**Hand-over note: ceiling arm for machine loading**

I visited an integrator who builds loading cells for small machining centres. Floor space is gone, so they want a six-axis industrial arm that hangs over the conveyor and feeds the machine below. We would list it for other integrators too. Plan on 400 a year.

- **Load and reach:** 15 kg, 947 mm from the swivel axis to the wrist centre. The load's centre lies up to 80 mm beyond the tool flange and 40 mm to the side.
- **Motion:** swivel at least ±150°. First three axes 180°/s, wrist axes 300°/s.
- **Ceiling frame (exists):** closed steel plate, four M12 on a 210 mm square, two 8 mm dowels diagonally opposite, 115 mm fore and aft and 75 mm sideways from the centre. Nothing may rise above it.
- **Room:** the fixed base within 500 mm front to back and 400 mm across. Shoulder axis at most 320 mm below the frame. Moving arm at most 380 mm wide, because ducts run on both sides.
- **Mass:** 80 kg at most.
- **Tool side:** ISO 9409-1-50-4-M6, and four 4 mm air lines as far as the forearm. No cable or hose may hang outside the arm.
- **Supply:** our standard cabinet, standing apart, 220 V, 3,450 W of rated motor power over six axes.
- **Surroundings:** coolant mist and fine chips, hall up to 40 °C. They ask for IP54.
- **Power loss:** neither arm nor load may sink.
- **Service:** routine work with the arm hanging.
- **Cost:** works cost €8,000 without the cabinet.

We have our own milling, turning, grinding, painting and assembly. Around us are sheet-metal and welding shops, foundries for sand, die and investment casting, forges, plastic and rubber moulders, extruders, gear cutters, heat treaters, electronics assemblers and the usual drive and bearing dealers.

The designer's answer:

## What 15 kg asks of each axis

The worst pose is stretched level. From the shoulder axis J2 to the load is 477 + 445 + 110 + 80 = 1,112 mm, so the load asks 15 × 9.81 × 1.112 = 164 N m. The arm's own weight adds about 140 N m (estimate). The 3,450 W is shared so that the gravity-loaded axes get most of it. Motor torque below assumes 70% gear efficiency; J2 reaches its full rating of 412 N m only at 79%.

| Axis | Motor, ratio | Holding torque | Rated / peak, N m | Motor torque: needed / rated, N m | Top speed |
|---|---|---|---|---|---|
| J1 | 1,000 W, 88 | none, vertical axis | 178 / 433 | – | 250°/s, 3,670 rpm |
| J2 | 1,000 W, 164 | 304 | 412 / 900 | 2.7 / 3.18 | 200°/s, 5,470 rpm |
| J3 | 750 W, 100 | 123 | 165 / 433 | 1.8 / 2.39 | 270°/s, 4,500 rpm |
| J4 | 400 W, 81 | 30 | 63 / 137 | 0.53 / 1.27 | 360°/s, 4,860 rpm |
| J5 | 200 W, 80 | 30 | 34 / 74 | 0.54 / 0.64 | 360°/s, 4,800 rpm |
| J6 | 100 W, 50 | 6 | 11 / 34 | 0.17 / 0.32 | 550°/s, 4,580 rpm |

All motors may run at 6,000 rpm. Each has a holding brake. J1's main bearings allow a moment of 1,160 N m. J2's peak of 900 leaves 260 for the arm's inertia force, which acts at J2, about 0.2 m below them. That force is still to be worked out; above 1,300 N, J2's peak must be cut.

## Staying short under the frame and narrow between the ducts

| Choice | Alternative | Why it loses |
|---|---|---|
| J1 motor lying across in a box behind the base, with bevel gearbox and belt | In line above the reducer | The motor is 145 long where 58 is available: J2 drops from 278 to 365, over 320. It also blocks the cable bore |
| The same | Lying lengthwise | 225 + 48 + 145 behind the axis and 131 before it make 549, over 500 |
| J2 motor inside the upper arm's drum | Outside the cheek | 164 + 145 + 145 = 454 wide, over 380 |
| Cast links | Milled from solid | The upper arm's block, 666 × 268 × 214, weighs 103 kg |
| J5 gear built from a component set | Closed unit | The closed units of size 17 and 25 are 39 and 42 long, and only 32 is free between the wrist's floor and the belt pulley |

The shoulder is a fork. J2's reducer stands on the near cheek, and a 160 × 186 bearing on a hollow stub carries the far side, so the harness can enter the drum there. J3's motor lies across the upper arm and drives its reducer by a belt.

## Joints that carry more than torque

**J2.** Six M10 hold the output. At a mean radius of 46 mm and friction of 0.15, the peak needs 900 / (6 × 0.046 × 0.15) = 22 kN in each. Washers of Ø20 spread that to about 100 MPa on the casting. The preload must be higher, to allow for scatter and settling; it and its pressure are still to be worked out.

**J4.** The forearm's moment is about 100 N m at rest and, by estimate, 360 at J3's peak. The hollow reducer's bearing allows 258. A 110 × 126 × 8 crossed roller bearing, good for 870, therefore stands round it. A shim picked at assembly keeps the two from straining each other.

**J5.** The set is rated 44 N m. Housing and cap centre on its circular spline, so the aluminium forearm has no part in aligning the teeth.

**J1 stop.** A pin with a 14 × 20 blade meets a hardened lug at 171.5°. J1's peak gives 433 / 0.0935 = 4.6 kN. With a 33 mm lever that is 4,600 × 33 / (20 × 14² / 6), about 230 MPa, which S355 bears (yield 345). A runaway bends the pin, and it is replaced from the ceiling's side, with the arm taken down.

**Bearing seats.** From 20 to 70 °C an aluminium seat outgrows bearing steel by about 0.045%. The three support bearings are pressed in by 0.05% and set in retaining compound.

## Making 400 a year

| Pieces | Material | Process | What it asks of the shape |
|---|---|---|---|
| Base, box, shoulder, upper arm, elbow, forearm, wrist, covers | A356, heat treated | Sand cast, milled, painted | Walls mostly 4 to 6, draft 1.2°, 2 of stock at seats |
| Lid, connector panel, belt guard | 5052-H32 | Laser | Flat, 2 or 3 thick |
| Motor plates, tension block, clip plate | 6061-T6 | Laser, milled | 8 thick |
| Motor flanges, J3 stub, J5 ring | 6061-T6 | Turned, drilled | Round, with pilots |
| Hollow-shaft pulleys | 6061-T6 pulley bar | Sawn, turned | Standard tooth form |
| J2 stub, tool flange, J4 ring, J4 and J5 nuts, J5 hub, housing, shaft, cap | C45 | Turned; critical fits ground | Fits cut in one holding |
| Stop pin; stop lug | S355; 42CrMo4 | Laser; milled, hardened | Rounded roots |
| J4 shim | 304 | Laser | 0.5 thick |
| Cable tubes | Acetal | Turned | Flared mouths |
| Gaskets | NBR | Die cut | Follow the rims |
| Battery board | FR4 | Etched, placed | Flat |

Motors, reducers, bearings, belts, seals, connectors and screws are bought. Two pieces of one kind share a pattern wherever the sides allow: the arm covers and the forearm covers.

## Keeping every line inside

The harness passes through J1, J3 and J4 on their axes. It lies as a spiral in the base, a crook beside J3 and a coil in the forearm's root, with 600, 450 and 600 mm free to twist. The J2 motor fills that axis, so there the bundle lies in a flat loop under the shoulder cover and only bends. Clamps, ties and a rubber insert at J5 hold it on both sides of each joint that it crosses. Power and signal connectors differ in shell and key, so they can't be swapped. A cell in the panel keeps the absolute encoders' count.

## Assembly and service

1. The J1 reducer and its tube go into the shoulder, and both onto the base. Box, J1 drive and belt follow.
2. The upper arm slides into the fork, and the J2 drive enters from the far side.
3. The elbow goes between the prongs, then the J3 drive. The forearm is screwed on from inside the elbow.
4. Wrist, J5 gear, J6 drive and tool flange follow; then harness, covers and panel.

Motor plates that slide along slots tension the belts. J1's slots are in the base and face down, so its belt is tensioned on the hanging arm. At J3, J4 and J5 a slack belt cuts the link off from its brake, so forearm and wrist must hang plumb, without a load, before a plate is loosened. J1 and J2 have grease inlets and outlets; J3 to J6 have none, so their grease life must be checked against the overhaul interval.

## Check against the brief

| Target | Verdict |
|---|---|
| 15 kg at 80 / 40 mm | Met at rest; J5 is closest, 30 of 34 N m; under acceleration to be tested |
| Reach 947 mm | Met: 25 + 477 + 445 |
| Swivel ±150° | Met: ±170° |
| 180 and 300°/s | Met by ratio: at least 200 and 360; torque at speed to be tested |
| Ceiling frame | Met by the base (four 13.5 holes on a 210 square, two 8 mm dowel holes at 115 / 75, nothing above its feet), and by the upper arm: J2's travel ends 100° from plumb either way, where the arm's end is still 278 − 477 × 0.174 − 81 = 114 below the frame. At 135° it would rise 140 above it. With the upper arm level, ahead or behind, a raised forearm would put the flange 445 + 110 − 278 = 277 above the frame, so the controller limits J2 and J3 together, with room left for wrist and load to turn up |
| Base 500 × 400 | Met: 424 × 339, cell cap included, mating plugs not; these must be picked to fit the 82 left behind their sockets |
| Shoulder axis 320 | Met: 278 |
| Arm width 380 | Met: 328 |
| 80 kg | Estimated 65 kg; to be weighed |
| Flange; four air lines | Met: four M6 on a 50 mm circle, pilot 31.5; four 4 mm tubes run to the forearm |
| No outside lines | Met as far as the air outlets under the forearm |
| 220 V, 3,450 W | Met: 220 V motors, 2 × 1,000 + 750 + 400 + 200 + 100 = 3,450 |
| IP54; 40 °C | To be tested |
| No sinking | A brake on every motor, which at J3, J4 and J5 holds through the belt; to be tested |
| Service while hanging | Met for belt tension, cell, and J1 and J2 grease; missed for changing J1's belt, which needs the arm taken down. To the buyer: may this belt wait for an overhaul on the floor, if its life, still to be worked out, allows it? J4's belt has the harness running through it, which must be drawn back out of the forearm before a new one goes on |
| €8,000 | Not costed: quotes and our own hours must be added up before release; sand castings, closed catalogue reducers on five axes and shared cover patterns serve it |

**Weak spots still open**

- The J2 loop bends to 50 mm at best, 7.7 cable diameters, the low end of what such cable wants, and may tighten to about 40, or 6.2 diameters. It needs a guide that keeps it at 50, or cable rated for 40, and then a flex test.
- Small shrink holes may remain where the shoulder's floor meets its skirt, away from fits and threads. The foundry must feed or chill that corner, and the first castings must be X-rayed.

## Stops that J2 and J3 still lack

Only J1 has a hard stop. The controller limits the rest, and narrows J3 where the forearm would meet the shoulder. A runaway could still drive the loaded arm past its travel, into the frame or a fitter. Hard stops at J2 and J3 are therefore missed, and the arm isn't released without them. J2's forward stop must halt the arm between 100°, where its travel ends, and 105°. Soon after, with J1 turned back, the arm would strike the far corner of the connector box; at 110° the elbow would reach the frame, and at 114° the upper arm. Behind, the arm clears that box by only about 3 mm at 100°, so its travel there must end sooner, by as much as the stop needs. Still to be worked out are the energy of a runaway at each axis, the piece that takes it up, and a place for it clear of the harness. Between the stops, only the controller keeps forearm, wrist and load off the frame.

design.py (build123d, millimetres) builds the pieces and their assembly, and ends with product, the parts list, where each made piece names the folder of its shop programs. Its other words: bodies: what moves as one, the first standing still; joins: how the copies of a body hold; joints: a tree, each at 0 in the pose drawn; couples: gears, screws, belts and cables; cables: drawn only; order: each copy with the way it comes from, and how far; show: about six seconds of the product at work; stands: false if it is held, hung or bolted down; mounted: what a wall, door or bench holds; yearly: how many are made in a year; spec: the ratings, loads, sizes and flows of such a product; drives: what moves each axis; tools: tool points with their payload. Part 1 of 5:

FILE: design.py
"""Six-axis industrial arm for the ceiling: 15 kg payload, 947 mm reach.

Each link is drawn in a frame of its own: X forward, Y along the level axes toward the near side, Z away from the ceiling.
"""
import functools
import math
from typing import NamedTuple

from build123d import *


# ================================================================ kinds of feature
PITCH = {3: 0.5, 4: 0.7, 5: 0.8, 6: 1, 8: 1, 10: 1.5, 12: 1.5, 20: 1, 69: 1, 128: 1.5}  # M8, M12, M20, M69 and M128 are the fine threads of plugs, fittings, the cell's cap and the J5 and J4 nuts
CLEARANCE = {3: 3.4, 4: 4.5, 5: 5.5, 6: 6.6, 10: 11}
HEAD_ROOM = {3: 6.5, 4: 9, 5: 10, 6: 11}
CAP_HEAD = {3: (5.5, 2.5), 4: (7, 3), 5: (8.5, 4), 6: (10, 5), 10: (16, 8)}  # ISO 4762: head, key
THICK_WASHER = {4: (4.3, 12, 1.6), 5: (5.3, 15, 2)}  # DIN 7349: hole, outside, thickness. On a slot it bears with 50 MPa
RIBBED_WASHER = (4.3, 7, 0.5)  # DIN 9250 S 4, as pressed flat. It locks the M4 screws that clamp only a sheet
LEAD_IN, STOCK = 0.5, 2  # chamfer at each seat; machining stock on castings
PLAY, WIDE_PLAY = 0.03, 0.1  # off the shaft in a pilot, and in one that is too wide for a boring head
PIN_PRESS, PIN_PLAY = 0.02, 0.02  # on the shank of a diamond pin, and off its head, whose narrow lands then let it stand 0.06 off its bolt circle
NIP = 0.015  # a crossed roller bearing stands so far over its journal, whose shoulder and end are ground to the bearing's measured width, within 0.005: the screws clamp its inner ring, and then seat on that end
FLOAT = 0.4  # a support bearing floats on its journal, since the reducer locates the axis
SEAT_PRESS = 0.0005  # of a support bearing's diameter: its aluminium seat still grips at 70 C, and takes up half of it, so that the bearing's C3 play isn't used up
SMALL_PRESS = 0.01  # on the bearings of the J5 gear, which are set in retaining compound too; the C3 play of the two small ones takes it up
LOW = (Align.CENTER, Align.CENTER, Align.MIN)
HIGH = (Align.CENTER, Align.CENTER, Align.MAX)


def at_x(x, y=0, z=0, way=1):
    """A plane across X that looks along X (way 1) or against it."""
    return Plane((x, y, z), (0, 1, 0), (way, 0, 0))


def at_y(y, x=0, z=0, way=1):
    return Plane((x, y, z), (1, 0, 0), (0, way, 0))


def at_z(z, x=0, y=0, way=1):
    return Plane((x, y, z), (1, 0, 0), (0, 0, way))


def circle(diameter, count, start=0.0):
    """Evenly spaced places on a bolt circle."""
    turns = [math.radians(start + 360 * k / count) for k in range(count)]
    return tuple((diameter / 2 * math.cos(t), diameter / 2 * math.sin(t)) for t in turns)


def polar(radius, angle):
    return circle(2 * radius, 1, angle)[0]


def four(u, v):
    return [(u, v), (-u, v), (-u, -v), (u, -v)]


def on(plane, points):
    """Points of the link as places on that plane."""
    return [tuple(plane.to_local_coords(Vector(p)))[:2] for p in points]


def seen_from(frame, plane):
    """The plane in the coordinates of a piece that stands in that frame."""
    return Plane(frame.location.inverse() * plane.location)


class Holes(NamedTuple):
    """Like holes that go down from a plane. A tapped one has its thread as d, and its tap drill goes deeper unless it is through."""
    plane: Plane
    spots: list
    d: float
    depth: float
    tapped: bool = False
    through: bool = True
    above: float = 0  # metal that stands over the plane

    @property
    def drill(self):
        return self.d - PITCH[self.d] if self.tapped else self.d

    @property
    def drilled(self):
        return self.depth + 2.5 * PITCH[self.d] if self.tapped and not self.through else self.depth


class Screws(NamedTuple):
    """A set of screws. Their heads, or their thick or ribbed washers, bear on the plane, and clamp grip; wall is what they go right through, if they do."""
    plane: Plane
    spots: list
    size: int
    length: float
    grip: float
    wall: float = 0
    kind: str = "ISO4762"
    washers: bool = False
    locked: bool = False

    washer = property(lambda self: THICK_WASHER[self.size] if self.washers else RIBBED_WASHER if self.locked else None)
    raised = property(lambda self: self.washer[2] if self.washer else 0)

    def places(self):
        return [self.plane.offset(self.raised).location * Pos(spot) for spot in self.spots]

    def clearance(self, plane=None, depth=None):
        return Holes(plane or self.plane, self.spots, CLEARANCE[self.size], depth or self.grip)

    def counterbores(self, above, plane=None):
        return Holes(plane or self.plane, self.spots, HEAD_ROOM[self.size], 0, above=above)

    def seen_from(self, frame):
        return self._replace(plane=seen_from(frame, self.plane))

    def threads(self, plane=None):
        depth = self.wall or math.ceil(self.length - self.raised - self.grip + 1.5 * PITCH[self.size])
        return Holes(plane or self.plane.offset(-self.grip), self.spots, self.size, depth, True, bool(self.wall))


class Seat(NamedTuple):
    """A stepped bore: (diameter, depth of its floor) from the widest step inward."""
    plane: Plane
    steps: list
    above: float = STOCK + 1


def turned(outline):
    """The solid that an outline of (radius, height) sweeps about Z."""
    return Solid.revolve(Face(Wire.make_polygon([(r, 0, z) for r, z in outline])), 360, Axis.Z)


def hole_shape(holes):
    r, core = holes.d / 2, holes.drill / 2
    outline = [(0, holes.above), (r, holes.above), (r, -holes.depth)]
    if holes.through:
        return turned([*outline, (0, -holes.depth)])
    deeper = [(core, -holes.depth), (core, -holes.drilled)] if holes.tapped else []
    return turned([*outline, *deeper, (0, -holes.drilled - 0.3 * holes.drill)])


def drill(*sets):
    """Takes the holes out of the part that is being built."""
    add([hole_shape(holes).moved(holes.plane.location * Pos(spot)) for holes in sets for spot in holes.spots], mode=Mode.SUBTRACT, clean=False)


def bore(*seats):
    """Takes the seats, each step with its lead-in, out of the part that is being built."""
    tools = []
    for seat in seats:
        outline, mouth = [(0, seat.above)], 0
        for d, depth in seat.steps:
            lead = [(d / 2 + LEAD_IN, -mouth), (d / 2, -mouth - LEAD_IN)]
            outline += ([] if mouth else [(d / 2 + LEAD_IN, seat.above)]) + lead + [(d / 2, -depth)]
            mouth = depth
        tools.append(turned([*outline, (0, -mouth)]).moved(seat.plane.location))
    add(tools, mode=Mode.SUBTRACT, clean=False)


def face_off(*planes):
    """Takes away all that stands over the planes."""
    add([Solid.make_box(1600, 1600, 400, Plane(p.from_local_coords((-800, -800, 0)), p.x_dir, p.z_dir)) for p in planes], mode=Mode.SUBTRACT, clean=False)


def shell(outside, *rooms):
    """Starts the part that is being built as a casting: the outside, less what the cores form."""
    add(outside)
    for room in rooms:
        add(room, mode=Mode.SUBTRACT, clean=False)


def groove(plane, inner, outer, depth):
    """The room of a round groove that is sunk in the plane, between those radii."""
    return turned([(inner, 0), (outer, 0), (outer, -depth), (inner, -depth)]).moved(plane.location)


def block(xs, ys, zs):
    return Solid.make_box(max(xs) - min(xs), max(ys) - min(ys), max(zs) - min(zs), Plane((min(xs), min(ys), min(zs))))


def posts(plane, spots, d, height, draft=0.0):
    """Round bosses that stand on the plane, and widen with height by the draft."""
    grow = height * math.tan(math.radians(draft))
    post = turned([(0, 0), (d / 2, 0), (d / 2 + grow, height), (0, height)])
    return [post.moved(plane.location * Pos(spot)) for spot in spots]


# ================================================================ axes
CEILING = 856.3  # the mounting face over the elbow's pad
J2_FORWARD, J2_DOWN = 25, 278
ARM_SETBACK, ARM_LENGTH = 45, 475  # the prongs' middle line passes behind J2
J4_OFFSET, FOREARM_LENGTH, FLANGE_REACH = 32, 444, 110
ARM_LEAN, ELBOW_BEND = -9, 19


# ================================================================ bought drive units
class Servo(NamedTuple):
    """An AC servo with holding brake and absolute encoder. Origin: the flange's face; the shaft points along Z, the sockets along X."""
    watts: int
    torque: float
    frame: int
    length: int
    grams: int

    pilot = property(lambda self: {80: 70, 60: 50, 40: 30}[self.frame])
    pcd = property(lambda self: {80: 90, 60: 70, 40: 46}[self.frame])
    screw = property(lambda self: {80: 6, 60: 5, 40: 4}[self.frame])
    flange = property(lambda self: {80: 8, 60: 7, 40: 5}[self.frame])
    shaft = property(lambda self: {80: 19, 60: 14, 40: 8}[self.frame])
    shaft_length = property(lambda self: {80: 35, 60: 30, 40: 25}[self.frame])
    brake_at = property(lambda self: round(0.56 * self.length))
    encoder_at = property(lambda self: round(0.8 * self.length))

    power_socket = property(lambda self: (self.frame / 2 + SOCKET_H / 2, 0, 10 - self.brake_at))
    encoder_socket = property(lambda self: (self.frame / 2 + SOCKET_H / 2 - 1, 0, 10 - self.length))

    def screws(self, plane, length, wall=0):
        return Screws(plane.offset(-self.flange).reverse(), circle(self.pcd, 4, 45), self.screw, length, self.flange, wall)


class Reducer(NamedTuple):
    """A closed reducer. Origin: the output face, which looks along Z. Output, body, flange and cover are (diameter, depth of its far end)."""
    name: str
    ratio: int
    output: tuple
    body: tuple
    flange: tuple
    cover: tuple
    case_spots: tuple
    case_screw: int
    output_spots: tuple
    output_screw: int
    grams: tuple  # case, output, input
    input: tuple  # diameter, heights of its ends
    dowel: tuple  # diameter, length and place of the pin that clocks the output
    bore: float = 0
    input_spots: tuple = ()
    input_screw: int = 0
    grease_spots: tuple = ()  # inlets in the output face
    drain_spots: tuple = ()  # outlets in the back of the case

    flange_t = property(lambda self: self.flange[1] - self.body[1])
    driven_end = property(lambda self: self.input[1] if self.input[1] > 0 else self.input[2])

    def dowel_hole(self, screws):
        """The reamed hole for the pin, through what those output screws clamp."""
        return Holes(screws.plane, self.dowel[2], self.dowel[0], screws.grip)


class Socket(NamedTuple):
    """What is screwed to the back of the panel by a square flange, with its shell through a hole."""
    y: float
    z: float
    flange: int
    hole: int
    key: int = 0  # degrees

    pitch = property(lambda self: self.flange / 2 - 4)


class Belt(NamedTuple):
    """An HTD belt on two like pulleys."""
    pitch: int
    width: int
    teeth: int
    centres: int

    pitch_r = property(lambda self: self.teeth * self.pitch / (2 * math.pi))
    tip_r = property(lambda self: round(self.pitch_r - {5: 0.57, 3: 0.38}[self.pitch], 2))
    groove = property(lambda self: {5: (2.2, 1.6, 6, 0.48), 3: (1.28, 0.95, 9, 0.28)}[self.pitch])  # HTD pulley: depth, root radius, flare of the flanks in degrees, tip radius
    tooth = property(lambda self: {5: (2.06, 1.49, 0.43), 3: (1.17, 0.87, 0.26)}[self.pitch])  # HTD belt: height, crown radius, root radius
    first_groove = property(lambda self: 180 / self.teeth)
    back = property(lambda self: {5: 1.7, 3: 1.2}[self.pitch])
    length = property(lambda self: 2 * self.centres + self.teeth * self.pitch)


SERVO_1000, SERVO_750 = Servo(1000, 3.18, 80, 145, 3000), Servo(750, 2.39, 80, 135, 2600)
SERVO_400, SERVO_200, SERVO_100 = Servo(400, 1.27, 60, 118, 1450), Servo(200, 0.64, 60, 100, 1100), Servo(100, 0.32, 40, 88, 600)
SERVO_PILOT_H, SOCKET_H = 3, 8
KEY = {19: (6, 2.5), 14: (5, 2), 10: (3, 1.2), 8: (3, 1.2)}  # DIN 6885: wide, proud of the shaft

UNIT_20C = Reducer("cycloidal reducer, hollow unit 20, 87 to 1, 200 N m, main bearings for a moment of 1160 N m, bore 36, input at the output side", 87, (118, 5), (136, 35), (159, 50), (120, 55),
                   circle(147, 12, 15), 6, circle(100, 16, 11.25), 6, (2500, 2700, 400), (54, 18, -54), (6, 16, circle(80, 1, 90)), 36, circle(45, 6), 4, ((0, 53),), (polar(67, 60),))
UNIT_42 = Reducer("cycloidal reducer, two-crank unit 42, 164 to 1, 412 N m", 164, (118, 6), (136, 50), (159, 66), (120, 68),
                  circle(147, 12, 15), 6, (*four(39, 28), (42, 0), (-42, 0)), 10, (2400, 3500, 200), (28, -28, -80), (6, 16, ((0, 42),)), grease_spots=((0, -38),), drain_spots=((53, 0),))
UNIT_32 = Reducer("strain wave reducer, hollow high-torque unit 32, 100 to 1, 178 N m, bore 36", 100, (97, 5), (112, 36), (142, 50), (100, 55),
                  circle(130, 12, 15), 5, circle(72, 16), 5, (1900, 850, 390), (54, -1, -67), (4, 12, circle(72, 1, 11.25)), 36, circle(45, 6), 4)
UNIT_25 = Reducer("strain wave reducer, hollow unit 25, 80 to 1, 63 N m, main bearing for a moment of 258 N m, bore 29, input at the output side", 80, (76, 4), (90, 28), (115, 38), (80, 42),
                  circle(102, 12, 15), 4, circle(57, 12), 4, (850, 400, 190), (42, 16, -41), (4, 12, circle(57, 1, 15)), 29, circle(35.5, 6), 3)
UNIT_17 = Reducer("strain wave reducer, cup unit 17, 50 to 1, 16 N m", 50, (40, 3), (58, 31), (78, 37), (54, 39),
                  circle(70, 8), 3, circle(27, 6, 30), 4, (390, 200, 50), (18, -13, -38), (3, 10, circle(20, 1)))
# No closed unit of J5's rating fits between wrist and belt, so J5 is built up round a component set
SET_NAME, SET_RATIO = "strain wave reducer, flat cup component set 25, 80 to 1, 44 N m, 96 N m peak, wave generator with keyed hub, bore 10", 80
SET_LENGTH, SPLINE_D, SPLINE_W, SPLINE_PCD, TEETH_D = 17, 85, 7, 75, 63.5
CUP_WALL, CUP_BOSS, CUP_BOSS_T, CUP_BORE, CUP_PCD, WAVE_W, WAVE_HUB = 0.5, 40, 2.8, 20, 30, 6.3, (18, 10)  # the hub: diameter, length
ARM_BELT, J4_BELT, J5_BELT = Belt(5, 15, 40, 225), Belt(5, 9, 32, 65), Belt(3, 9, 36, 135)
POWER_D, ENCODER_D, FEED_D, LEAD_D, CORE_D, WIRE_D = {"J1": 7.5, "J2": 6.5, "J3": 6.5, "J4": 5, "J5": 5, "J6": 5}, 4, 3.5, 3, 2.4, 1.4  # cables
RECESS_DEPTH = 2.2  # over a reducer's cover
GREASE_INLET, GREASE_OUTLET = 6, 8  # the outlet is the wider, so that the seals take no pressure
INLET_PLUG, DRAIN_PLUG = (8, 8, 12, 5, 4), (12, 12, 17, 3, 6)  # thread, its length, head, its height, key
PULLEY_FLANGE, PULLEY_WEB, PULLEY_PILOT = 0.8, 4, 3
J2_BEARING, J3_BEARING, J5_BEARING = (160, 186, 13), (70, 90, 10), (60, 78, 10)  # bore, outside, width
J4_BEARING, J5_MAIN_BEARING, HUB_BEARING, CAP_BEARING = (110, 126, 8), (50, 66, 8), (8, 16, 5), (10, 19, 5)
GEARBOX_W, GEARBOX_H, GEARBOX_AXIS, GEARBOX_FACE, GEARBOX_PILOT, GEARBOX_SHAFT = 72, 56, 23, 48, 50, (14, 28)


def pressed(bearing):
    """The diameter of the seat for a support bearing."""
    return round(bearing[1] * (1 - SEAT_PRESS), 2)


# ================================================================ walls
WALL, THIN_WALL, COVER_WALL, DRAFT = 6, 5, 4, 1.2
EDGE_BLEND = 3  # on the cast edges
GASKET = 0.8  # sheet of 1, squeezed by the set torque of its screws
PLATE_T = 8  # motor plates
TRAVEL = 2  # each way in a motor plate's slots
MARK_D, MARK_DEPTH = 4, 4  # each axis has a pair of zero marks; they find the motor's turn, and its encoder gives the rest
PAD_TAPS = ((5, 29, 6), (3, 15, 4))  # accessory pads: thread, from the middle, depth
PAD_A, PAD_B, PAD_BLEND, PAD_OVER = 37, 14, 4, 6  # half axes; the blend at the foot; drawn so much taller, until it is blended

# ================================================================ base and J1
BASE_W, BASE_R, BASE_T, FOOT_W, FOOT_H = 262, 35, 23, 76, 3
PEDESTAL_D, PEDESTAL_BLEND, DECK_Z = 248, 5, 57
TOWER_R, CHAMBER_R, CHAMBER_Z, WELL_R, WELL_Z, RIB = 86, 76, 46, 117, 10, 6
NECK_HALF, TUNNEL_HALF, COLLAR_HALF, COLLAR_X, ROOF_X, ROOF_Z = 60, 50, 76, -155, -136, 64
LID_Z, LID_T, LID_R = 5.5, 2, 92
BOX_FRONT, BOX_BACK, BOX_NEAR, BOX_FAR, BOX_TOP, BOX_BOTTOM, BOX_R = -175, -268, 121, -208, 1.5, 134, 4
BOX_KNEE, BOX_RISE = -100, 8  # and rises toward the far end, where the arm comes closer
BOX_WALL, BOX_FLOOR, PANEL_T = 4, 5, 3
BOX_Y, BOX_Z = (BOX_NEAR + BOX_FAR) / 2, (BOX_TOP + BOX_BOTTOM) / 2
J1_OUT, J1_BOSS_R = 58, 64  # the output stands on the base, and the case turns with the shoulder
J1_UNIT = at_z(J1_OUT, way=-1)
J1_PLATE_Z = 54
GEARBOX = at_z(J1_PLATE_Z, -ARM_BELT.centres)
J1_MOTOR = Plane((-ARM_BELT.centres, -GEARBOX_FACE, J1_PLATE_Z + GEARBOX_AXIS), (0, 0, -1), (0, 1, 0))
# The J1 stop pin is a T of soft steel whose blade meets a lug of tempered steel. It bears the drive's peak torque (230 MPa). A runaway of 283 J bends it by 35 degrees
# at 17 kN at most, which the lug bears (410 MPa). Bent, it lifts out through its slot, and is renewed
STOP_R, STOP_ANGLE = 92, 171.5
STOP_T, STOP_BLADE, STOP_ROOT_R, STOP_BAR, STOP_BAR_Z, STOP_SEAT_Z, STOP_TIP_Z = 20, 14, 5, 106, 15.5, 31.5, 77
STOP_SLOT, STOP_POCKET, POCKET_R, STOP_RIBS = 66, 112, 5.5, (26, 59)  # lengths; the pocket's corners; the two ribs that it is screwed to, from the middle
LUG_R, LUG_W, LUG_FOOT, LUG_ROOT_R, LUG_TIP_Z, LUG_FOOT_Z, LUG_SEAT_Z = 95, 20, 60, 2, 64, 79, 91
LUG_PAD = ((-82.5, -140), (-44, 44), (LUG_FOOT_Z + 1, 111))
GREASE_Z, GREASE_RIB = 49, 16  # the passage to J1 runs in a rib from the pedestal's far side
GUARD_Z, GUARD_T, GUARD_HALF, GUARD_TAIL, GUARD_R = 24.5, 3, 48, -260, CHAMBER_R - 2  # the guard fills tunnel and chamber, and lies between the harness and the whole belt drive
TIE_XS, TIE_HALF, TIE_HIGH, TIE_W, TIE_T = (-168, -186), 23, 11, 4.8, 1.2
CLIP_D, FOREARM_CLIP_D, CLIP_W, CLIP_BAND = 25, 20, 12, 1.5


def clip_arm(d):
    """From a clip's screw to the middle of its loop."""
    return d / 2 + 8.5


def box_bottom(y):
    return BOX_BOTTOM - BOX_RISE * max(0, BOX_KNEE - y) / (BOX_KNEE - BOX_FAR)


BOLT_HOLES = Holes(at_z(BASE_T - STOCK), four(105, 105), 13.5, BASE_T - STOCK)  # M12 on a square of 210
BOLT_SEATS = Holes(BOLT_HOLES.plane, BOLT_HOLES.spots, 26, 0, above=STOCK + 1)
DOWEL_HOLES = Holes(at_z(0, way=-1), [(115, 75), (-115, -75)], 8, 12, through=False)  # H7
J1_SEAT = Seat(at_z(J1_OUT + 3), [(UNIT_20C.output[0], 3), (58, J1_OUT + 4 - CHAMBER_Z)])
J1_CASE_SCREWS = Screws(J1_UNIT.offset(-UNIT_20C.body[1]), UNIT_20C.case_spots, 6, 25, UNIT_20C.flange_t, 10.5)
J1_OUTPUT_SCREWS = Screws(J1_UNIT.offset(8), UNIT_20C.output_spots, 6, 16, 8)
J1_PULLEY_SCREWS = Screws(J1_UNIT.offset(UNIT_20C.driven_end + PULLEY_WEB), UNIT_20C.input_spots, 4, 10, PULLEY_WEB)
J1_HEADS = J1_OUTPUT_SCREWS.counterbores(9)
J1_DOWEL_HOLE = Holes(at_z(CHAMBER_Z, way=-1), UNIT_20C.dowel[2], UNIT_20C.dowel[0], J1_OUT - CHAMBER_Z, above=1)
J1_INLET = Holes(at_y(STOCK - PEDESTAL_D / 2, 0, GREASE_Z, -1), [(0, 0)], INLET_PLUG[0], 10, True, False)
J1_INLET_SEAT = Holes(J1_INLET.plane, J1_INLET.spots, 14, 0, above=3)
J1_INLET_WAY = Holes(J1_INLET.plane, J1_INLET.spots, J1_INLET.drill, PEDESTAL_D / 2 - STOCK - UNIT_20C.grease_spots[0][1], through=False)
J1_INLET_PORT = Holes(at_z(J1_OUT), [(x, -y) for x, y in UNIT_20C.grease_spots], GREASE_INLET, J1_OUT - GREASE_Z, through=False)
BASE_MARK = Holes(at_z(DECK_Z), circle(PEDESTAL_D, 1, 225), MARK_D, MARK_DEPTH, above=1)
STOP_SCREWS = Screws(at_z(STOP_BAR_Z, STOP_R, way=-1), [(0, 41), (0, -41)], 10, 35, STOP_SEAT_Z - STOP_BAR_Z, DECK_Z - STOP_SEAT_Z)
J1_PLATE_SCREWS = Screws(at_z(J1_PLATE_Z + 5, -156), four(8, 40), 5, 14, 5, PLATE_T, washers=True)  # sunk in the roof, so that the belt is tensioned on the hanging robot
WASHER_LANE = 16  # the two grooves in the roof
GUARD_SCREWS = Screws(at_z(GUARD_Z - GUARD_T, -96, way=-1), four(26, 43), 4, 10, GUARD_T, kind="ISO7380", locked=True)
GUARD_SEATS = Holes(GUARD_SCREWS.threads().plane, GUARD_SCREWS.spots, 18, 0, above=GUARD_Z)
GEARBOX_SCREWS = Screws(GEARBOX.offset(-6).reverse(), four(26, 26), 5, 16, 6, kind="ISO7380")  # low heads, since the pulley runs over them
J1_MOTOR_SCREWS = SERVO_1000.screws(J1_MOTOR, 16)
LID_SCREWS = Screws(at_z(LID_Z - LID_T, way=-1), [*((x, way * y) for x, y in circle(162, 8, 30)[:2] for way in (1, -1)), *((x, y) for x in (-62, -115, -168) for y in (55, -55))], 4, 10, LID_T, kind="ISO7380", locked=True)
BOX_SCREWS = Screws(at_x(BOX_FRONT - BOX_FLOOR, z=31, way=-1), four(68, 15), 6, 14, BOX_FLOOR)
PANEL = at_x(BOX_BACK - GASKET - PANEL_T, BOX_Y, BOX_Z, -1)
PANEL_EDGE, PANEL_BOSS = 5.25, (4.5, 17, 10)  # from the edge to the screws; their bosses' radius, length and run-out
PANEL_PLACES = [(BOX_Y + u, z) for u in (-159, -80, 0, 80, 159) for z in (BOX_TOP + PANEL_EDGE, *[BOX_Z] * (abs(u) > 100), box_bottom(BOX_Y + u) - PANEL_EDGE)]
PANEL_SCREWS = Screws(PANEL, on(PANEL, [(0, y, z) for y, z in PANEL_PLACES]), 4, 12, PANEL_T + GASKET)
# The two sockets differ in shell, pins and key, so that neither takes the other's plug. They come off the panel with their harness
POWER_SOCKET, SIGNAL_SOCKET, CELL_HOLDER = Socket(82, 40, 52, 42), Socket(88, 100, 40, 30, 110), Socket(51, 100, 32, 21)
SOCKETS, SOCKET_T, SOCKET_BACK, SOCKET_FRONT = (POWER_SOCKET, SIGNAL_SOCKET, CELL_HOLDER), 5, 15, 15
SOCKET_SCREWS = Screws(PANEL, on(PANEL, [(0, socket.y + u, socket.z + v) for socket in SOCKETS for u, v in four(socket.pitch, socket.pitch)]), 3, 8, PANEL_T, SOCKET_T)
CELL_D, CELL_LENGTH, CELL_SUNK, CAP_THREAD, HOLDER_MOUTH = 14.3, 50.3, 32, 20, 8  # IEC ER14505
AIR_INLETS = Holes(PANEL, on(PANEL, [(0, -95 - 20 * k, 20) for k in range(4)]), 8.2, PANEL_T)
BOARD_W, BOARD_H, BOARD_T = 56, 28, 1.6
BOARD = at_x(BOX_FRONT - BOX_FLOOR - 6, 76, 106, -1)
BOARD_SCREWS = Screws(BOARD.offset(BOARD_T), four(24, 10), 3, 6, BOARD_T)
BOARD_SEATS = Holes(BOARD, BOARD_SCREWS.spots, 10, 0, above=3)
RING_TERMINAL_HOLE = 5.3  # hole in the ring
RING_TERMINAL_B = 9.5  # ring's outer diameter
RING_TERMINAL_T = 0.8  # ring thickness
RING_TERMINAL_F = 7.3  # from the stud's axis to the sleeve
RING_TERMINAL_H = 10.5  # sleeve length
RING_TERMINAL_BARREL = 4.0  # barrel's outer diameter; its bore is BARREL - 2 T
RING_TERMINAL_BARRELL = 4.8  # barrel length
RING_TERMINAL_SLEEVE = 4.9  # sleeve diameter before crimping
EARTH_BOSS, LOCK_WASHER_T = 10, 0.6
EARTH_GRIP = RING_TERMINAL_T + LOCK_WASHER_T
BOX_EARTH_SCREW = Screws(Plane((BOX_FRONT - BOX_FLOOR - EARTH_BOSS - EARTH_GRIP, 96, 80), (0, -1, 0), (-1, 0, 0)), [(0, 0)], 5, 8, EARTH_GRIP)
EARTH_SEAT = Holes(BOX_EARTH_SCREW.threads().plane, BOX_EARTH_SCREW.spots, 16, 0, above=3)
EARTH_BLOCK, BLOCK_SIZE, BLOCK_FLANGE, PORT_DEPTH = at_x(BOARD.origin.X, 94, 40, -1), (28, 32, 20), (10, 52, 3), 10
EARTH_BLOCK_SCREWS = Screws(EARTH_BLOCK.offset(BLOCK_FLANGE[2]), [(0, 21), (0, -21)], 3, 8, BLOCK_FLANGE[2])
EARTH_BLOCK_SEATS = Holes(EARTH_BLOCK, EARTH_BLOCK_SCREWS.spots, 10, 0, above=3)
EARTH_PORTS = Holes(at_z(BLOCK_SIZE[2]), [(u, v) for u in (-9, 0, 9) for v in (-11.25, -3.75, 3.75, 11.25)], 3.6, PORT_DEPTH)
PANEL_EARTH_SCREW = Screws(Plane((BOX_BACK - GASKET + EARTH_GRIP, 44, 73), (0, 1, 0), (1, 0, 0)), [(0, 0)], 5, 10, EARTH_GRIP)  # its toothed washer lies under the terminal, on a bare spot
PANEL_EARTH_HOLE, PANEL_TERMINAL = PANEL_EARTH_SCREW.clearance(PANEL_EARTH_SCREW.threads().plane, PANEL_T), PANEL_EARTH_SCREW.plane.offset(-RING_TERMINAL_T)

# ================================================================ shoulder and J2
# Rows: place along the link, middle across it, half depth at the middle, (half depth, half width) at the flank's crease
# and at the face's crease, half width at the crown, length over which the creases are rounded.
SHOULDER_ROWS = [(54, 0, 132, 101, 75, 60, 110, 129, 26), (95, 0, 121, 91, 101, 62, 127, 138, 19), (130, 0, 111, 87, 125, 62, 144, 151, 12),
                 (165, 2, 101, 91, 140, 67, 158, 161, 8), (205, 10, 103, 97, 146, 74, 163, 164, 6), (245, 22, 107, 101, 146, 80, 164, 164, 6),
                 (J2_DOWN, J2_FORWARD, 110, 102, 146, 81, 164, 164, 6)]
SHOULDER_TOP, SHOULDER_SEAM = 58.5, -111
FORK_HALF, SADDLE_Z, SADDLE_R, SADDLE_BLEND, FORK_BLEND = 92.5, 143, 240, 20, 5
RECESS_R, RECESS_Y, RECESS_RIM = 66, 145, 78
SHOULDER_PAD = at_y(164, 8, 170)
J1_FLOOR = J1_OUT + UNIT_20C.flange[1]
J2_OUT, HUB_POCKET, J2_STUB_PILOT, STUB_FLANGE_T = 127, 58, 166, 6
J1_TUBE = (34, 30, 58, 40, 91)  # outside, bore, flange, collar, length above the flange
TUBE_FLANGE_T, TUBE_COLLAR = 3, 4
J1_CASE_SEAT = Seat(at_z(J1_FLOOR, way=-1), [(UNIT_20C.cover[0], 5.5), (J1_TUBE[2], 5 + TUBE_FLANGE_T), (J1_TUBE[3], 13)])
J1_CASE_FACE = Holes(J1_CASE_SEAT.plane, [(0, 0)], 163, 0, above=3)
SKIRT_MARK = BASE_MARK._replace(plane=at_z(SHOULDER_TOP, way=-1), spots=[(x, -y) for x, y in BASE_MARK.spots])
LUG_SCREWS = Screws(at_z(LUG_SEAT_Z - 5.5, -LUG_R, way=-1), circle(LUG_FOOT - LUG_W, 2, 90), 6, 16, 5.5)
DRAIN_Z, DRAIN_RIB = 115.5, 22  # the passage from J1 runs in a rib under the floor, and ends under the cover
J1_DRAIN_PORT = Holes(J1_CASE_SEAT.plane, UNIT_20C.drain_spots, GREASE_OUTLET, DRAIN_Z - J1_FLOOR, through=False)
DRAIN_X, DRAIN_FROM = UNIT_20C.drain_spots[0]
J1_DRAIN = Holes(at_y(SHOULDER_SEAM, DRAIN_X, DRAIN_Z, -1), [(0, 0)], DRAIN_PLUG[0], 15, True, False)
J1_DRAIN_WAY = Holes(J1_DRAIN.plane, J1_DRAIN.spots, GREASE_OUTLET, 1 - SHOULDER_SEAM - DRAIN_FROM, through=False)
CUP_D, CUP_FLOOR = UNIT_42.body[0] + 8, J2_OUT - 4
J2_OUTPUT_SEAT = Seat(at_y(CUP_FLOOR, J2_FORWARD, J2_DOWN, -1), [(UNIT_42.output[0], J2_OUT - CUP_FLOOR)])
J2_STUB_SEAT = Seat(at_y(SHOULDER_SEAM, J2_FORWARD, J2_DOWN, -1), [(J2_STUB_PILOT, -SHOULDER_SEAM - FORK_HALF + 1)])
CHEEK = at_y(RECESS_Y, J2_FORWARD, J2_DOWN)
WASHER_T, WASHER_SUNK = 2, 5  # ISO 7089 M10
J2_OUTPUT_SCREWS = Screws(CHEEK.offset(WASHER_T - WASHER_SUNK), UNIT_42.output_spots, 10, 30, RECESS_Y - J2_OUT + WASHER_T - WASHER_SUNK)
J2_DOWEL_HOLE = Holes(at_y(J2_OUT, J2_FORWARD, J2_DOWN, -1), [(u, -v) for u, v in UNIT_42.dowel[2]], UNIT_42.dowel[0], UNIT_42.dowel[1] / 2 + 1, through=False)
WASHER_SEATS = Holes(CHEEK.offset(-WASHER_SUNK), UNIT_42.output_spots, 22, 0, above=8)
GREASE_PORT = Holes(CHEEK.offset(-STOCK), UNIT_42.grease_spots, INLET_PLUG[0], RECESS_Y - J2_OUT - STOCK, True)
GREASE_SEAT = Holes(GREASE_PORT.plane, GREASE_PORT.spots, 14, 0, above=3)
J2_STUB_SCREWS = Screws(J2_STUB_SEAT.plane.offset(STUB_FLANGE_T), circle(175, 8, 22.5), 4, 16, STUB_FLANGE_T)
SHOULDER_RIM = at_y(SHOULDER_SEAM, way=-1)
SHOULDER_COVER_SCREWS = Screws(SHOULDER_RIM.offset(22 + GASKET), [(-85.5, 159), (88.5, 159), *((J2_FORWARD + u, J2_DOWN + v) for u, v in circle(197, 4)[:3])], 4, 30, 22 + GASKET)
SHOULDER_TOP_SCREWS = Screws(SHOULDER_RIM.offset(10 + GASKET), [(-42, 84), (42, 84)], 4, 20, 10 + GASKET)
# The J2 loop lies flat under the cover, between a clip in the cheek's rear corner and one that turns with the drum. It bows forward, and rolls from a C into an S
LOOP_FROM, LOOP_ANGLE, CLIP_SUNK, CLIP_LEAD = (-44, 127), 18, 4, 28  # the cheek's clip in X and Z; its angle from level; its seat under the rim; from each clip to the fixed bend behind it
CHEEK_LOOP = Plane(SHOULDER_RIM.offset(-CLIP_SUNK).from_local_coords(LOOP_FROM), (-math.sin(math.radians(LOOP_ANGLE)), 0, math.cos(math.radians(LOOP_ANGLE))), SHOULDER_RIM.z_dir)  # its Y points away from the loop
SHOULDER_CLIP_SCREW = Screws(CHEEK_LOOP.offset(2 * CLIP_BAND), [(clip_arm(CLIP_D), 0)], 5, 12, 2 * CLIP_BAND)
SHOULDER_CLIP_SEAT = Holes(CHEEK_LOOP, SHOULDER_CLIP_SCREW.spots, WASHER_SEATS.d, 0, above=CLIP_SUNK + 1)
SHOULDER_EARTH_SPOT = (-26, 180)
SHOULDER_EARTH_SCREW = BOX_EARTH_SCREW._replace(plane=Plane(SHOULDER_RIM.offset(EARTH_GRIP).from_local_coords(SHOULDER_EARTH_SPOT), (0, 0, -1), SHOULDER_RIM.z_dir))

# ================================================================ upper arm and J3
DRUM_R, DRUM_HALF, SWEEP_R, BACK_R = 104, 90.5, 110, 200
PRONG_IN, PRONG_OUT, PRONG_R, BAY_R, BAY_Z = 94, 134, 81, 66, 232
FLARE = [(69, PRONG_OUT + STOCK), (75, 121), (88, 106), (108, 95), (131, DRUM_HALF)]  # radius about the bay's end, half width
BARREL_Z, BARREL_R = ARM_LENGTH - ARM_BELT.centres, 60
ARCH = [(1, 50), (7, 85), (11, 124), (20, 160), (31, 190), (45, 221), (61, 249), (79, 276), (90, 302), (PRONG_IN, 335)]  # half width of the hollow, place
# The hollow's floor in front and behind: place, height, half width, the walls' spread and height
FRONT_HOLLOW = [(56, 139, 4, 14, 22), (78, 113, 5, 16, 22), (100, 82, 6, 18, 22), (130, 61, 8, 20, 22), (165, 53, 16, 24, 24), (200, 53, 28, 30, 28), (228, 57, 40, 40, 32),
                (BARREL_Z, BARREL_R, 48, 49, 36)]
BACK_HOLLOW = [(80, 64, 5, 16, 22), (130, 55, 8, 20, 22), *FRONT_HOLLOW[4:]]
WAIST_ROWS = [(0, 42, 84, 82, 52, 68, 66, 67, 7), (60, 30, 80, 80, 54, 67, 68, 69, 7), (100, 13, 58, 66, 58, 52, 72, 73, 7), (130, 4, 47, 58, 72, 45, 85, 88, 7),
              (165, 0, 44, 55, 80, 42, 94, 97, 7), (200, 0, 45, 54, 86, 44, 97, 97, 5), (228, 0, 50, 55, 89, 47, 97, 97, 4), (BARREL_Z, 0, 54, 56, 90, 49, 97, 97, 3)]  # the room inside
BAY_FLOOR, BAY_WALL, MOTOR_WINDOW = 104, 7, (85, 104)
ARM_COVER_ROWS = [(BAY_Z, 0, BAY_R, BAY_R - 0.5, 8, 42, 22, 31, 4), (ARM_LENGTH, 0, PRONG_R, PRONG_R - 0.5, 8, 50, 22, 31, 4)]
ARM_PADS_Y, ARM_PADS_Z = 29, (290, 350)
J3_MARK_R = PRONG_R + 1.5
DRUM_SIDES = [Holes(at_y(way * DRUM_HALF, ARM_SETBACK, way=way), [(0, 0)], 2 * DRUM_R + 0.5, 0, above=3) for way in (1, -1)]
J2_UNIT = at_y(J2_OUT, ARM_SETBACK)
J2_FLANGE_T, SEAL = 18, (28, 40, 7)
J2_MOTOR = Plane((ARM_SETBACK, J2_OUT - UNIT_42.flange[1] - J2_FLANGE_T, 0), (0, 0, 1), (0, 1, 0))
J2_CASE_Y = J2_OUT - UNIT_42.body[1]
J2_CASE_SEAT = Seat(at_y(J2_CASE_Y, ARM_SETBACK, way=-1), [(UNIT_42.body[0], DRUM_HALF - J2_CASE_Y + 1)])
J2_BEARING_SEAT = Seat(at_y(-DRUM_HALF, ARM_SETBACK, way=-1), [(pressed(J2_BEARING), J2_BEARING[2]), (J2_BEARING[1] - 8, 20)], 1)
J2_CASE_SCREWS = Screws(at_y(J2_MOTOR.origin.Y, ARM_SETBACK, way=-1), UNIT_42.case_spots, 6, 45, J2_FLANGE_T + UNIT_42.flange_t, DRUM_HALF - J2_CASE_Y + 0.5)
J2_MOTOR_SCREWS = SERVO_1000.screws(J2_MOTOR, 16)
J2_DRAIN = Holes(at_y(J2_MOTOR.origin.Y, ARM_SETBACK, way=-1), UNIT_42.drain_spots, DRAIN_PLUG[0], J2_FLANGE_T - RECESS_DEPTH, True)
PIPE_D, PIPE_LENGTH = 16, 150  # it brings the outlet along the motor to the far cheek
DRUM_ANGLE, POST_LENGTH, DRUM_RUN, CLIP_SKEW = 38, 160, 60, 24  # where the bundle dives into the drum, from the prongs; the clip's two posts; the bundle's distance from the axis beside the motor; the clip's angle to that radius
DRUM_LOOP = Plane(J2_MOTOR.origin, (math.cos(math.radians(DRUM_ANGLE)), 0, math.sin(math.radians(DRUM_ANGLE))), (0, -1, 0))  # its Y points at the dive
POST_HOLES = Holes(DRUM_LOOP, [(32, 48), (-32, 48)], 6, 10, True, False)
CLIP_PLATE = DRUM_LOOP.offset(POST_LENGTH)
CLIP_PLATE_SCREWS = Screws(CLIP_PLATE.offset(PLATE_T), POST_HOLES.spots, 6, 16, PLATE_T)
DRUM_CLIP_SCREW = Screws(Plane(CLIP_PLATE.location * Location((0, DRUM_RUN, PLATE_T + 2 * CLIP_BAND), -CLIP_SKEW)), [(clip_arm(CLIP_D), -CLIP_LEAD)], 5, 10, 2 * CLIP_BAND, PLATE_T)
J2_TIE = J2_MOTOR.offset(-110)  # a tie holds the bundle on the J2 motor's brake, clear of the stub
J3_OUT = BAY_FLOOR - UNIT_32.body[1]
J3_UNIT = at_y(J3_OUT, 0, ARM_LENGTH, -1)
J3_STUB_PILOT, J3_STUB_FLANGE = 92, 116
J3_SEAT = Seat(at_y(PRONG_OUT, 0, ARM_LENGTH), [(UNIT_32.flange[0] + 1, PRONG_OUT - BAY_FLOOR), (UNIT_32.body[0], PRONG_OUT - PRONG_IN + 1)])
J3_STUB_SEAT = Seat(at_y(-BAY_FLOOR - 1.5, 0, ARM_LENGTH, -1), [(J3_STUB_FLANGE + 2, 1.5), (J3_STUB_PILOT, BAY_FLOOR - PRONG_IN + 2.5)])
J3_CASE_SCREWS = Screws(J3_UNIT.offset(-UNIT_32.flange[1]).reverse(), UNIT_32.case_spots, 5, 22, UNIT_32.flange_t, BAY_FLOOR - PRONG_IN + 0.5)
J3_PULLEY_SCREWS = Screws(J3_UNIT.offset(UNIT_32.driven_end - PULLEY_WEB).reverse(), UNIT_32.input_spots, 4, 10, PULLEY_WEB)
J3_STUB_SCREWS = Screws(at_y(-BAY_FLOOR - STUB_FLANGE_T, 0, ARM_LENGTH, -1), circle(105, 6), 5, 14, STUB_FLANGE_T, BAY_FLOOR - PRONG_IN + 0.5)
J3_MOTOR = Plane((0, 113, BARREL_Z), (0, 0, -1), (0, 1, 0))
J3_PLATE_SCREWS = Screws(at_y(J3_MOTOR.origin.Y + PLATE_T, 0, BARREL_Z + 4), four(49, 13), 5, 18, PLATE_T, washers=True)
J3_MOTOR_SCREWS = SERVO_750.screws(J3_MOTOR, 16, PLATE_T)
ARM_COVER_SPOTS = [(0, 172), *((way * x, z) for x, z in ((63.5, 275), (69.5, 375), (75.5, ARM_LENGTH)) for way in (1, -1)), (0, ARM_LENGTH + 75.5)]
ARM_COVER_SCREWS = Screws(at_y(PRONG_OUT + GASKET + 5), [(x, -z) for x, z in ARM_COVER_SPOTS], 4, 14, 5 + GASKET)
ARM_CLIP_X, ARM_CLIP_Z = 29, 245  # where the bundle has come out through the window
ARM_CLIP_SCREW = Screws(at_y(-110 - 2 * CLIP_BAND, way=-1), [(ARM_CLIP_X + clip_arm(CLIP_D), ARM_CLIP_Z)], 5, 10, 2 * CLIP_BAND)

# ================================================================ elbow and J4
ELBOW_ROWS = [(-104, 10, 64, 53, 32, 28, 52, 58, 11), (-92, 9, 77, 65, 43, 38, 66, 73, 14), (-70, 8, 91, 78, 54, 48, 83, 89, 16), (-35, 8, 102, 88, 64, 61, 96, 101, 17),
              (0, 9, 105, 91, 66, 64, 99, 103, 17), (40, 12, 100, 86, 63, 58, 95, 100, 17), (80, 22, 86, 74, 48, 45, 78, 86, 15), (122, J4_OFFSET + 1, 70, 60.6, 35, 35, 60.6, 70, 12)]
ELBOW_SEAM, ELBOW_NOSE, ELBOW_HALF = -70, 118, 92.5
ELBOW_SIDES = at_y(ELBOW_HALF), at_y(-ELBOW_HALF, way=-1)
ELBOW_PAD_Z, ELBOW_PAD = 114, (44, 50)
ROOT_X = ELBOW_NOSE + 1
J4_OUT = ROOT_X - UNIT_25.flange[1]
J3_OUTPUT_SEAT = Seat(ELBOW_SIDES[0], [(UNIT_32.body[0] + 4, ELBOW_HALF - J3_OUT - 3), (UNIT_32.output[0], ELBOW_HALF - J3_OUT), (54, ELBOW_HALF - J3_OUT + 11)], 1)
J3_BEARING_SEAT = Seat(ELBOW_SIDES[1], [(pressed(J3_BEARING), J3_BEARING[2]), (J3_BEARING[1] - 6, 17)], 1)
J3_OUTPUT_SCREWS = Screws(at_y(J3_OUT - 8, way=-1), UNIT_32.output_spots, 5, 16, 8)
J3_DOWEL_HOLE = UNIT_32.dowel_hole(J3_OUTPUT_SCREWS)
# A crossed roller bearing round the J4 unit takes over half of the forearm's moment, which is 360 N m at J3's peak. A ring on the case screws clamps its inner ring against the unit's flange, and a nut its outer.
# The shim under the unit's output is picked to the measured gap, so that the two bearings don't strain each other
J4_BEARING_X, J4_RING_LIP, SHIM_T = J4_OUT + UNIT_25.body[1] - J4_BEARING[2], 5, 0.5
NUT_THREAD, NUT_BORE, NUT_LENGTH, NUT_NOTCH, NUT_RELIEF = 128, 121, 8, (4, 2), (129, 6.5, 9.5)  # notches: wide, deep; relief in the nose: diameter, from, to
J4_BEARING_SEAT = Seat(at_x(ELBOW_NOSE, z=J4_OFFSET), [(NUT_THREAD, NUT_RELIEF[2]), (J4_BEARING[1], ELBOW_NOSE - J4_BEARING_X), (NUT_BORE, ELBOW_NOSE - J4_BEARING_X + 8)], 5)
J4_OUTPUT_SEAT = Seat(at_x(J4_OUT + 3, z=J4_OFFSET), [(UNIT_25.output[0], 3 + SHIM_T), (46, 14)])
J4_ACCESS = Holes(at_x(J4_OUT + 2, z=J4_OFFSET), UNIT_25.case_spots, 8, 9.5, above=1)  # for the case screws and their driver
J4_OUTPUT_SCREWS = Screws(at_x(J4_OUT - 8, z=J4_OFFSET, way=-1), UNIT_25.output_spots, 4, 14, 8)
J4_DOWEL_HOLE = UNIT_25.dowel_hole(J4_OUTPUT_SCREWS)
J4_PULLEY_SCREWS = Screws(at_x(J4_OUT - UNIT_25.driven_end - PULLEY_WEB, z=J4_OFFSET, way=-1), UNIT_25.input_spots, 3, 10, PULLEY_WEB)
J4_MOTOR = Plane((41, 0, J4_OFFSET - J4_BELT.centres), (0, -1, 0), (1, 0, 0))
J4_PLATE_SCREWS = Screws(at_x(J4_MOTOR.origin.X, z=-6, way=-1), four(46, 11), 4, 18, PLATE_T, washers=True)
J4_MOTOR_SCREWS = SERVO_400.screws(J4_MOTOR, 14, PLATE_T)
ELBOW_CLIP_Y, SPACER_LENGTH = -62, 25  # the clamp between J3 and J4 stands on an ear of the J4 plate

SPACER_HOLE = Holes(Plane((J4_MOTOR.origin.X, ELBOW_CLIP_Y, -clip_arm(CLIP_D)), (0, 0, -1), (-1, 0, 0)), [(0, 0)], 5, PLATE_T, True)
ELBOW_CLIP_SCREW = Screws(SPACER_HOLE.plane.offset(SPACER_LENGTH + 2 * CLIP_BAND), [(0, 0)], 5, 10, 2 * CLIP_BAND)
CAP_SCREWS = Screws(at_x(ELBOW_SEAM - GASKET - 8, z=8, way=-1), [*four(45, 70), (81, 0), (-81, 0)], 4, 16, 8 + GASKET)
ELBOW_PAD_HOLES = Holes(at_z(ELBOW_PAD_Z), four(14, 16), 5, 6, True, False)

# ================================================================ forearm and J5
FOREARM_ROWS = [(115, 0, 70, 60.6, 35, 35, 60.6, 70, 12), (145, 0, 71, 61, 44, 42, 64, 73, 11), (190, 0, 72, 60, 60, 50, 72, 79, 7), (290, 0, 73, 61, 65, 52, 75, 81, 5),
                (380, 0, 62, 55, 65, 47, 75, 81, 4), (FOREARM_LENGTH, 0, 54, 51.5, 65, 45, 75, 80, 4)]
FOREARM_SEAM, FOREARM_COVER_X, WRIST_GAP, CROTCH_BLEND = 58, 142, 41.5, 8
CROTCH = [(FOREARM_LENGTH - 104, 72), (FOREARM_LENGTH - 70, 36), (FOREARM_LENGTH - 60, 0)]  # the wall between the prongs
AIR_PAD_X, AIR_PAD_HALF, AIR_PAD_Z = (160, 300), 12, 73.5
AIR_OUTLETS = Holes(at_z(AIR_PAD_Z), [(218 + 21 * k, 0) for k in range(4)], 8, 10, True)
J4_TUBE = (27, 23, 50, 33, 72)
J4_UNIT = at_x(J4_OUT, way=-1)
J4_CASE_SEAT = Seat(at_x(ROOT_X, way=-1), [(UNIT_25.cover[0], 4.5), (J4_TUBE[2], 4 + TUBE_FLANGE_T), (J4_TUBE[3], 13)])
J4_CASE_SCREWS = Screws(at_x(J4_BEARING_X - J4_RING_LIP, way=-1), UNIT_25.case_spots, 4, 35, ROOT_X - J4_BEARING_X + J4_RING_LIP, 12.5)
FOREARM_CLIP_X, FOREARM_CLIP_Z = 232, -24  # beyond the J4 coil
FOREARM_CLIP_SCREW = Screws(at_y(CLIP_BAND - FOREARM_CLIP_D / 2, FOREARM_CLIP_X + clip_arm(FOREARM_CLIP_D), FOREARM_CLIP_Z), [(0, 0)], 5, 10, 2 * CLIP_BAND)
FOREARM_CLIP_SEAT = Holes(FOREARM_CLIP_SCREW.threads().plane, FOREARM_CLIP_SCREW.spots, 20, 0, above=3)
# The J5 gear, at heights along its axis from the wrist's middle toward the far side. The wrist stands on a hub, which runs in a crossed roller bearing in the housing and
# carries the flexspline. The wrist's floor clamps that bearing's inner ring, and a nut its outer. The shaft runs in the hub and in the cap, and a picked shim sets its end float.
# Housing and cap centre on the circular spline with a rim each, and the case screws draw the three together; the housing's ears hold them in the forearm.
# The fits that centre the gear are ground or fine turned to the measured mate, without play, and in one holding on each piece
J5_AXIS = at_y(0, FOREARM_LENGTH, way=-1)
HUB_FACE, HUB_SPIGOT, HUB_SHOULDER, CUP_FACE, J5_SHAFT_D, J5_SHAFT_END, J5_KEY = 29, (20, 3), 55, 38.5, CAP_BEARING[0], 72, (3, 8)  # key: square, length
SPLINE_FROM, SPLINE_TO = CUP_FACE + SET_LENGTH - SPLINE_W, CUP_FACE + SET_LENGTH
HOUSING_D, HOUSING_LIP, HOUSING_FLANGE = 81, (62, 1.5), 2
RIM_D, RIM_ROOM, HOUSING_RIM, CAP_RIM, EAR_R, EAR_BLEND = 87.5, 0.25, 3, 2, 3, 3.5  # the rims: outside, room round them, heights
J5_NUT_THREAD, J5_NUT_BORE, J5_NUT_FOOT, J5_NUT_RELIEF = 69, 65.5, 1.5, (70, 12, 15)  # relief in the housing: diameter, from, to
J5_SHIM, END_FLOAT = (10, 16, 0.5), 0.05  # DIN 988: hole, outside, thickness
HOUSING_SEAT, HOUSING_TOP = SPLINE_FROM - HOUSING_FLANGE, SPLINE_FROM + HOUSING_RIM
HUB_BEARING_AT, CAP_BEARING_AT, CAP_DOME, CAP_TOP = 36, 54, 68, 60.5
J5_OUT, J5_DOWEL = -HUB_FACE, (3, 10, circle(42, 1))
J5_SEAT = Seat(J5_AXIS.offset(HOUSING_SEAT), [(HOUSING_D, HOUSING_SEAT - WRIST_GAP + 1)])
CUP_SCREWS = Screws(J5_AXIS.offset(CUP_FACE + CUP_BOSS_T), circle(CUP_PCD, 9), 4, 10, CUP_BOSS_T, CUP_FACE - HUB_FACE - NIP)
J5_BEARING_SEAT = Seat(at_y(FOREARM_SEAM, FOREARM_LENGTH), [(pressed(J5_BEARING), J5_BEARING[2] + 2), (J5_BEARING[1] - 5, FOREARM_SEAM - WRIST_GAP + 1)])
J5_CASE_SCREWS = Screws(J5_AXIS.offset(FOREARM_SEAM), circle(SPLINE_PCD, 12, 15), 3, 16, FOREARM_SEAM - SPLINE_FROM)
HOUSING_SCREWS = Screws(J5_AXIS.offset(HOUSING_TOP), circle(92, 12, 15), 3, 10, HOUSING_TOP - HOUSING_SEAT, HOUSING_SEAT - WRIST_GAP + 0.5, "ISO7380")
J5_MOTOR = Plane((FOREARM_LENGTH - J5_BELT.centres, -43, 0), (1, 0, 0), (0, -1, 0))
J5_PLATE, J5_SERVO = J5_MOTOR.offset(PLATE_T), Plane(J5_MOTOR.origin, (-1, 0, 0), J5_MOTOR.z_dir)
J5_PLATE_SCREWS = Screws(J5_PLATE, four(27, 41), 4, 18, PLATE_T, 9, washers=True)
J5_MOTOR_SCREWS = SERVO_200.screws(J5_MOTOR, 14, PLATE_T)
J5_PLATE_HALF, BLOCK_X, BLOCK_L, BLOCK_W = (36, 47), -50, 12, 32
BLOCK_SCREWS = Screws(J5_PLATE, [(BLOCK_X, 10), (BLOCK_X, -10)], 4, 16, PLATE_T, 9)
JACK_SCREW = Screws(at_x(J5_MOTOR.origin.X + BLOCK_X - BLOCK_L / 2, J5_MOTOR.origin.Y - PLATE_T / 2, way=-1), [(0, 0)], 4, 25, -BLOCK_X + BLOCK_L / 2 - J5_PLATE_HALF[0])
FOREARM_COVER_SPOTS = [*((x, way * z) for x, z in ((190, 53), (289, 56), (394, 49.5)) for way in (1, -1)), (FOREARM_LENGTH + 47, 0)]
FOREARM_RIM_SCREWS = Screws(at_y(FOREARM_SEAM + GASKET + 8), FOREARM_COVER_SPOTS[2:], 3, 16, 8 + GASKET)
ROOT_SUNK = 2  # the cover is lower at the root, so the spot faces of that pair lie deeper, and their heads bear all round
FOREARM_ROOT_SCREWS = FOREARM_RIM_SCREWS._replace(plane=FOREARM_RIM_SCREWS.plane.offset(-ROOT_SUNK), spots=FOREARM_COVER_SPOTS[:2], grip=FOREARM_RIM_SCREWS.grip - ROOT_SUNK)
FOREARM_SCREW_SETS = FOREARM_ROOT_SCREWS, FOREARM_RIM_SCREWS
FOREARM_COVER_SCREWS = FOREARM_RIM_SCREWS._replace(spots=[(*spot, -ROOT_SUNK) for spot in FOREARM_ROOT_SCREWS.spots] + FOREARM_RIM_SCREWS.spots)  # all seven, as they are fitted
FOREARM_PAD_HOLES = Holes(at_y(82, FOREARM_LENGTH - 1), [(0, 9), (0, -9)], 3, 3.5, True, False)

# ================================================================ wrist and J6
WRIST_R, WRIST_HALF, NECK_X, NECK_BLEND, ADAPTER_T = 50, 40, 52, 4, 6
ADAPTER_PILOT, ADAPTER_SPIGOT = 62, 2.5
FLANGE_D, FLANGE_T, FLANGE_PCD, FLANGE_PILOT, FLANGE_PILOT_DEPTH = 63, 12, 50, 31.5, 6  # ISO 9409-1-50-4-M6
HUB_D, HUB_PILOT, FLANGE_SUNK = 43, 2.5, 4.5  # the hub centres on the J6 output, and the screws' heads lie under the pilot's floor
RING_BORE, RING_SHOULDER, RING_FROM, RING_TO = 42, 65, WRIST_HALF - 2, 63.5
INSERT_D, INSERT_FROM, INSERT_T, J6_LEADS = RING_BORE + 0.4, 42, 8, ((8, 0), (-5, -4))  # a rubber insert in the ring grips the J6 motor's two leads, at these places in X and Z
CIRCLIP_GROOVE, CIRCLIP_T = 57, 2  # DIN 471 60 x 2
WRIST_FLOOR = 7.5  # as cast; it spans from its screws to the bearing's inner ring
J5_OUTPUT_SEAT = Seat(at_y(-WRIST_HALF, way=-1), [(HOUSING_D + 2, WRIST_HALF - HUB_FACE), (HUB_SPIGOT[0], WRIST_HALF - HUB_FACE + WRIST_FLOOR)])
J5_RELIEF = at_y(J5_OUT, way=-1), HUB_SHOULDER / 2, HOUSING_D / 2 + 1, HOUSING_LIP[1] + 0.5  # the floor clamps only the bearing's inner ring
RING_SEAT = Seat(at_y(WRIST_HALF), [(J5_BEARING[0], WRIST_HALF - RING_FROM), (44, 11)])
ADAPTER_SEAT = Seat(at_x(NECK_X), [(ADAPTER_PILOT, 3)])
J5_OUTPUT_SCREWS = Screws(at_y(J5_OUT + 4.5), circle(36, 9, 20), 4, 12, 4.5, CUP_FACE - HUB_FACE - NIP)  # tightened to 3.2 N m, like the J4 case screws
J5_DOWEL_HOLE = Holes(at_y(J5_OUT + WRIST_FLOOR), J5_DOWEL[2], J5_DOWEL[0] - 0.01, WRIST_FLOOR)  # a reamer 0.01 under, so that the smallest p6 shank still grips
# A notch under the ring passes a collet of 16, so that the pin's hole is reamed in one holding with the hub's pilot and the ring's seat
COLLET_WAY = Holes(RING_SEAT.plane.offset(-RING_SEAT.steps[1][1]), J5_DOWEL[2], 17, 0, above=RING_SEAT.steps[1][1])
RING_SCREWS = Screws(at_y(RING_TO - 3.5), circle(51.5, 6, 30), 3, 30, RING_TO - 3.5 - RING_FROM, 9)  # sunk, since the J6 leads pass over them
J6_UNIT = at_x(NECK_X + ADAPTER_T + UNIT_17.flange[1])
J6_MOTOR = at_x(NECK_X - ADAPTER_SPIGOT)
J6_CASE_SCREWS = Screws(J6_UNIT.offset(-UNIT_17.body[1]), UNIT_17.case_spots, 3, 18, UNIT_17.flange_t + ADAPTER_T)
J6_MOTOR_SCREWS = SERVO_100.screws(J6_MOTOR, 10, ADAPTER_SPIGOT + ADAPTER_T - RECESS_DEPTH)
NOSE_SCREWS = Screws(J6_UNIT.offset(-UNIT_17.output[1]), circle(52, 16, 11.25), 3, 6, 0)  # they are the unit's own, and hold its bearing
NOSE_MARK = Holes(NOSE_SCREWS.plane, circle(UNIT_17.body[0] + 2, 1, 180), MARK_D, MARK_DEPTH)
SUNK_HEADS = Holes(at_z(-UNIT_17.body[1]), circle(70, 8, 22.5), CAP_HEAD[3][0] + 0.8, 3.3)  # the unit's own too: sunk between the case screws, and painted with it
FLANGE_SCREWS = Screws(at_x(FLANGE_REACH - FLANGE_PILOT_DEPTH - FLANGE_SUNK), UNIT_17.output_spots, 4, 12, FLANGE_REACH - FLANGE_PILOT_DEPTH - FLANGE_SUNK - J6_UNIT.origin.X)
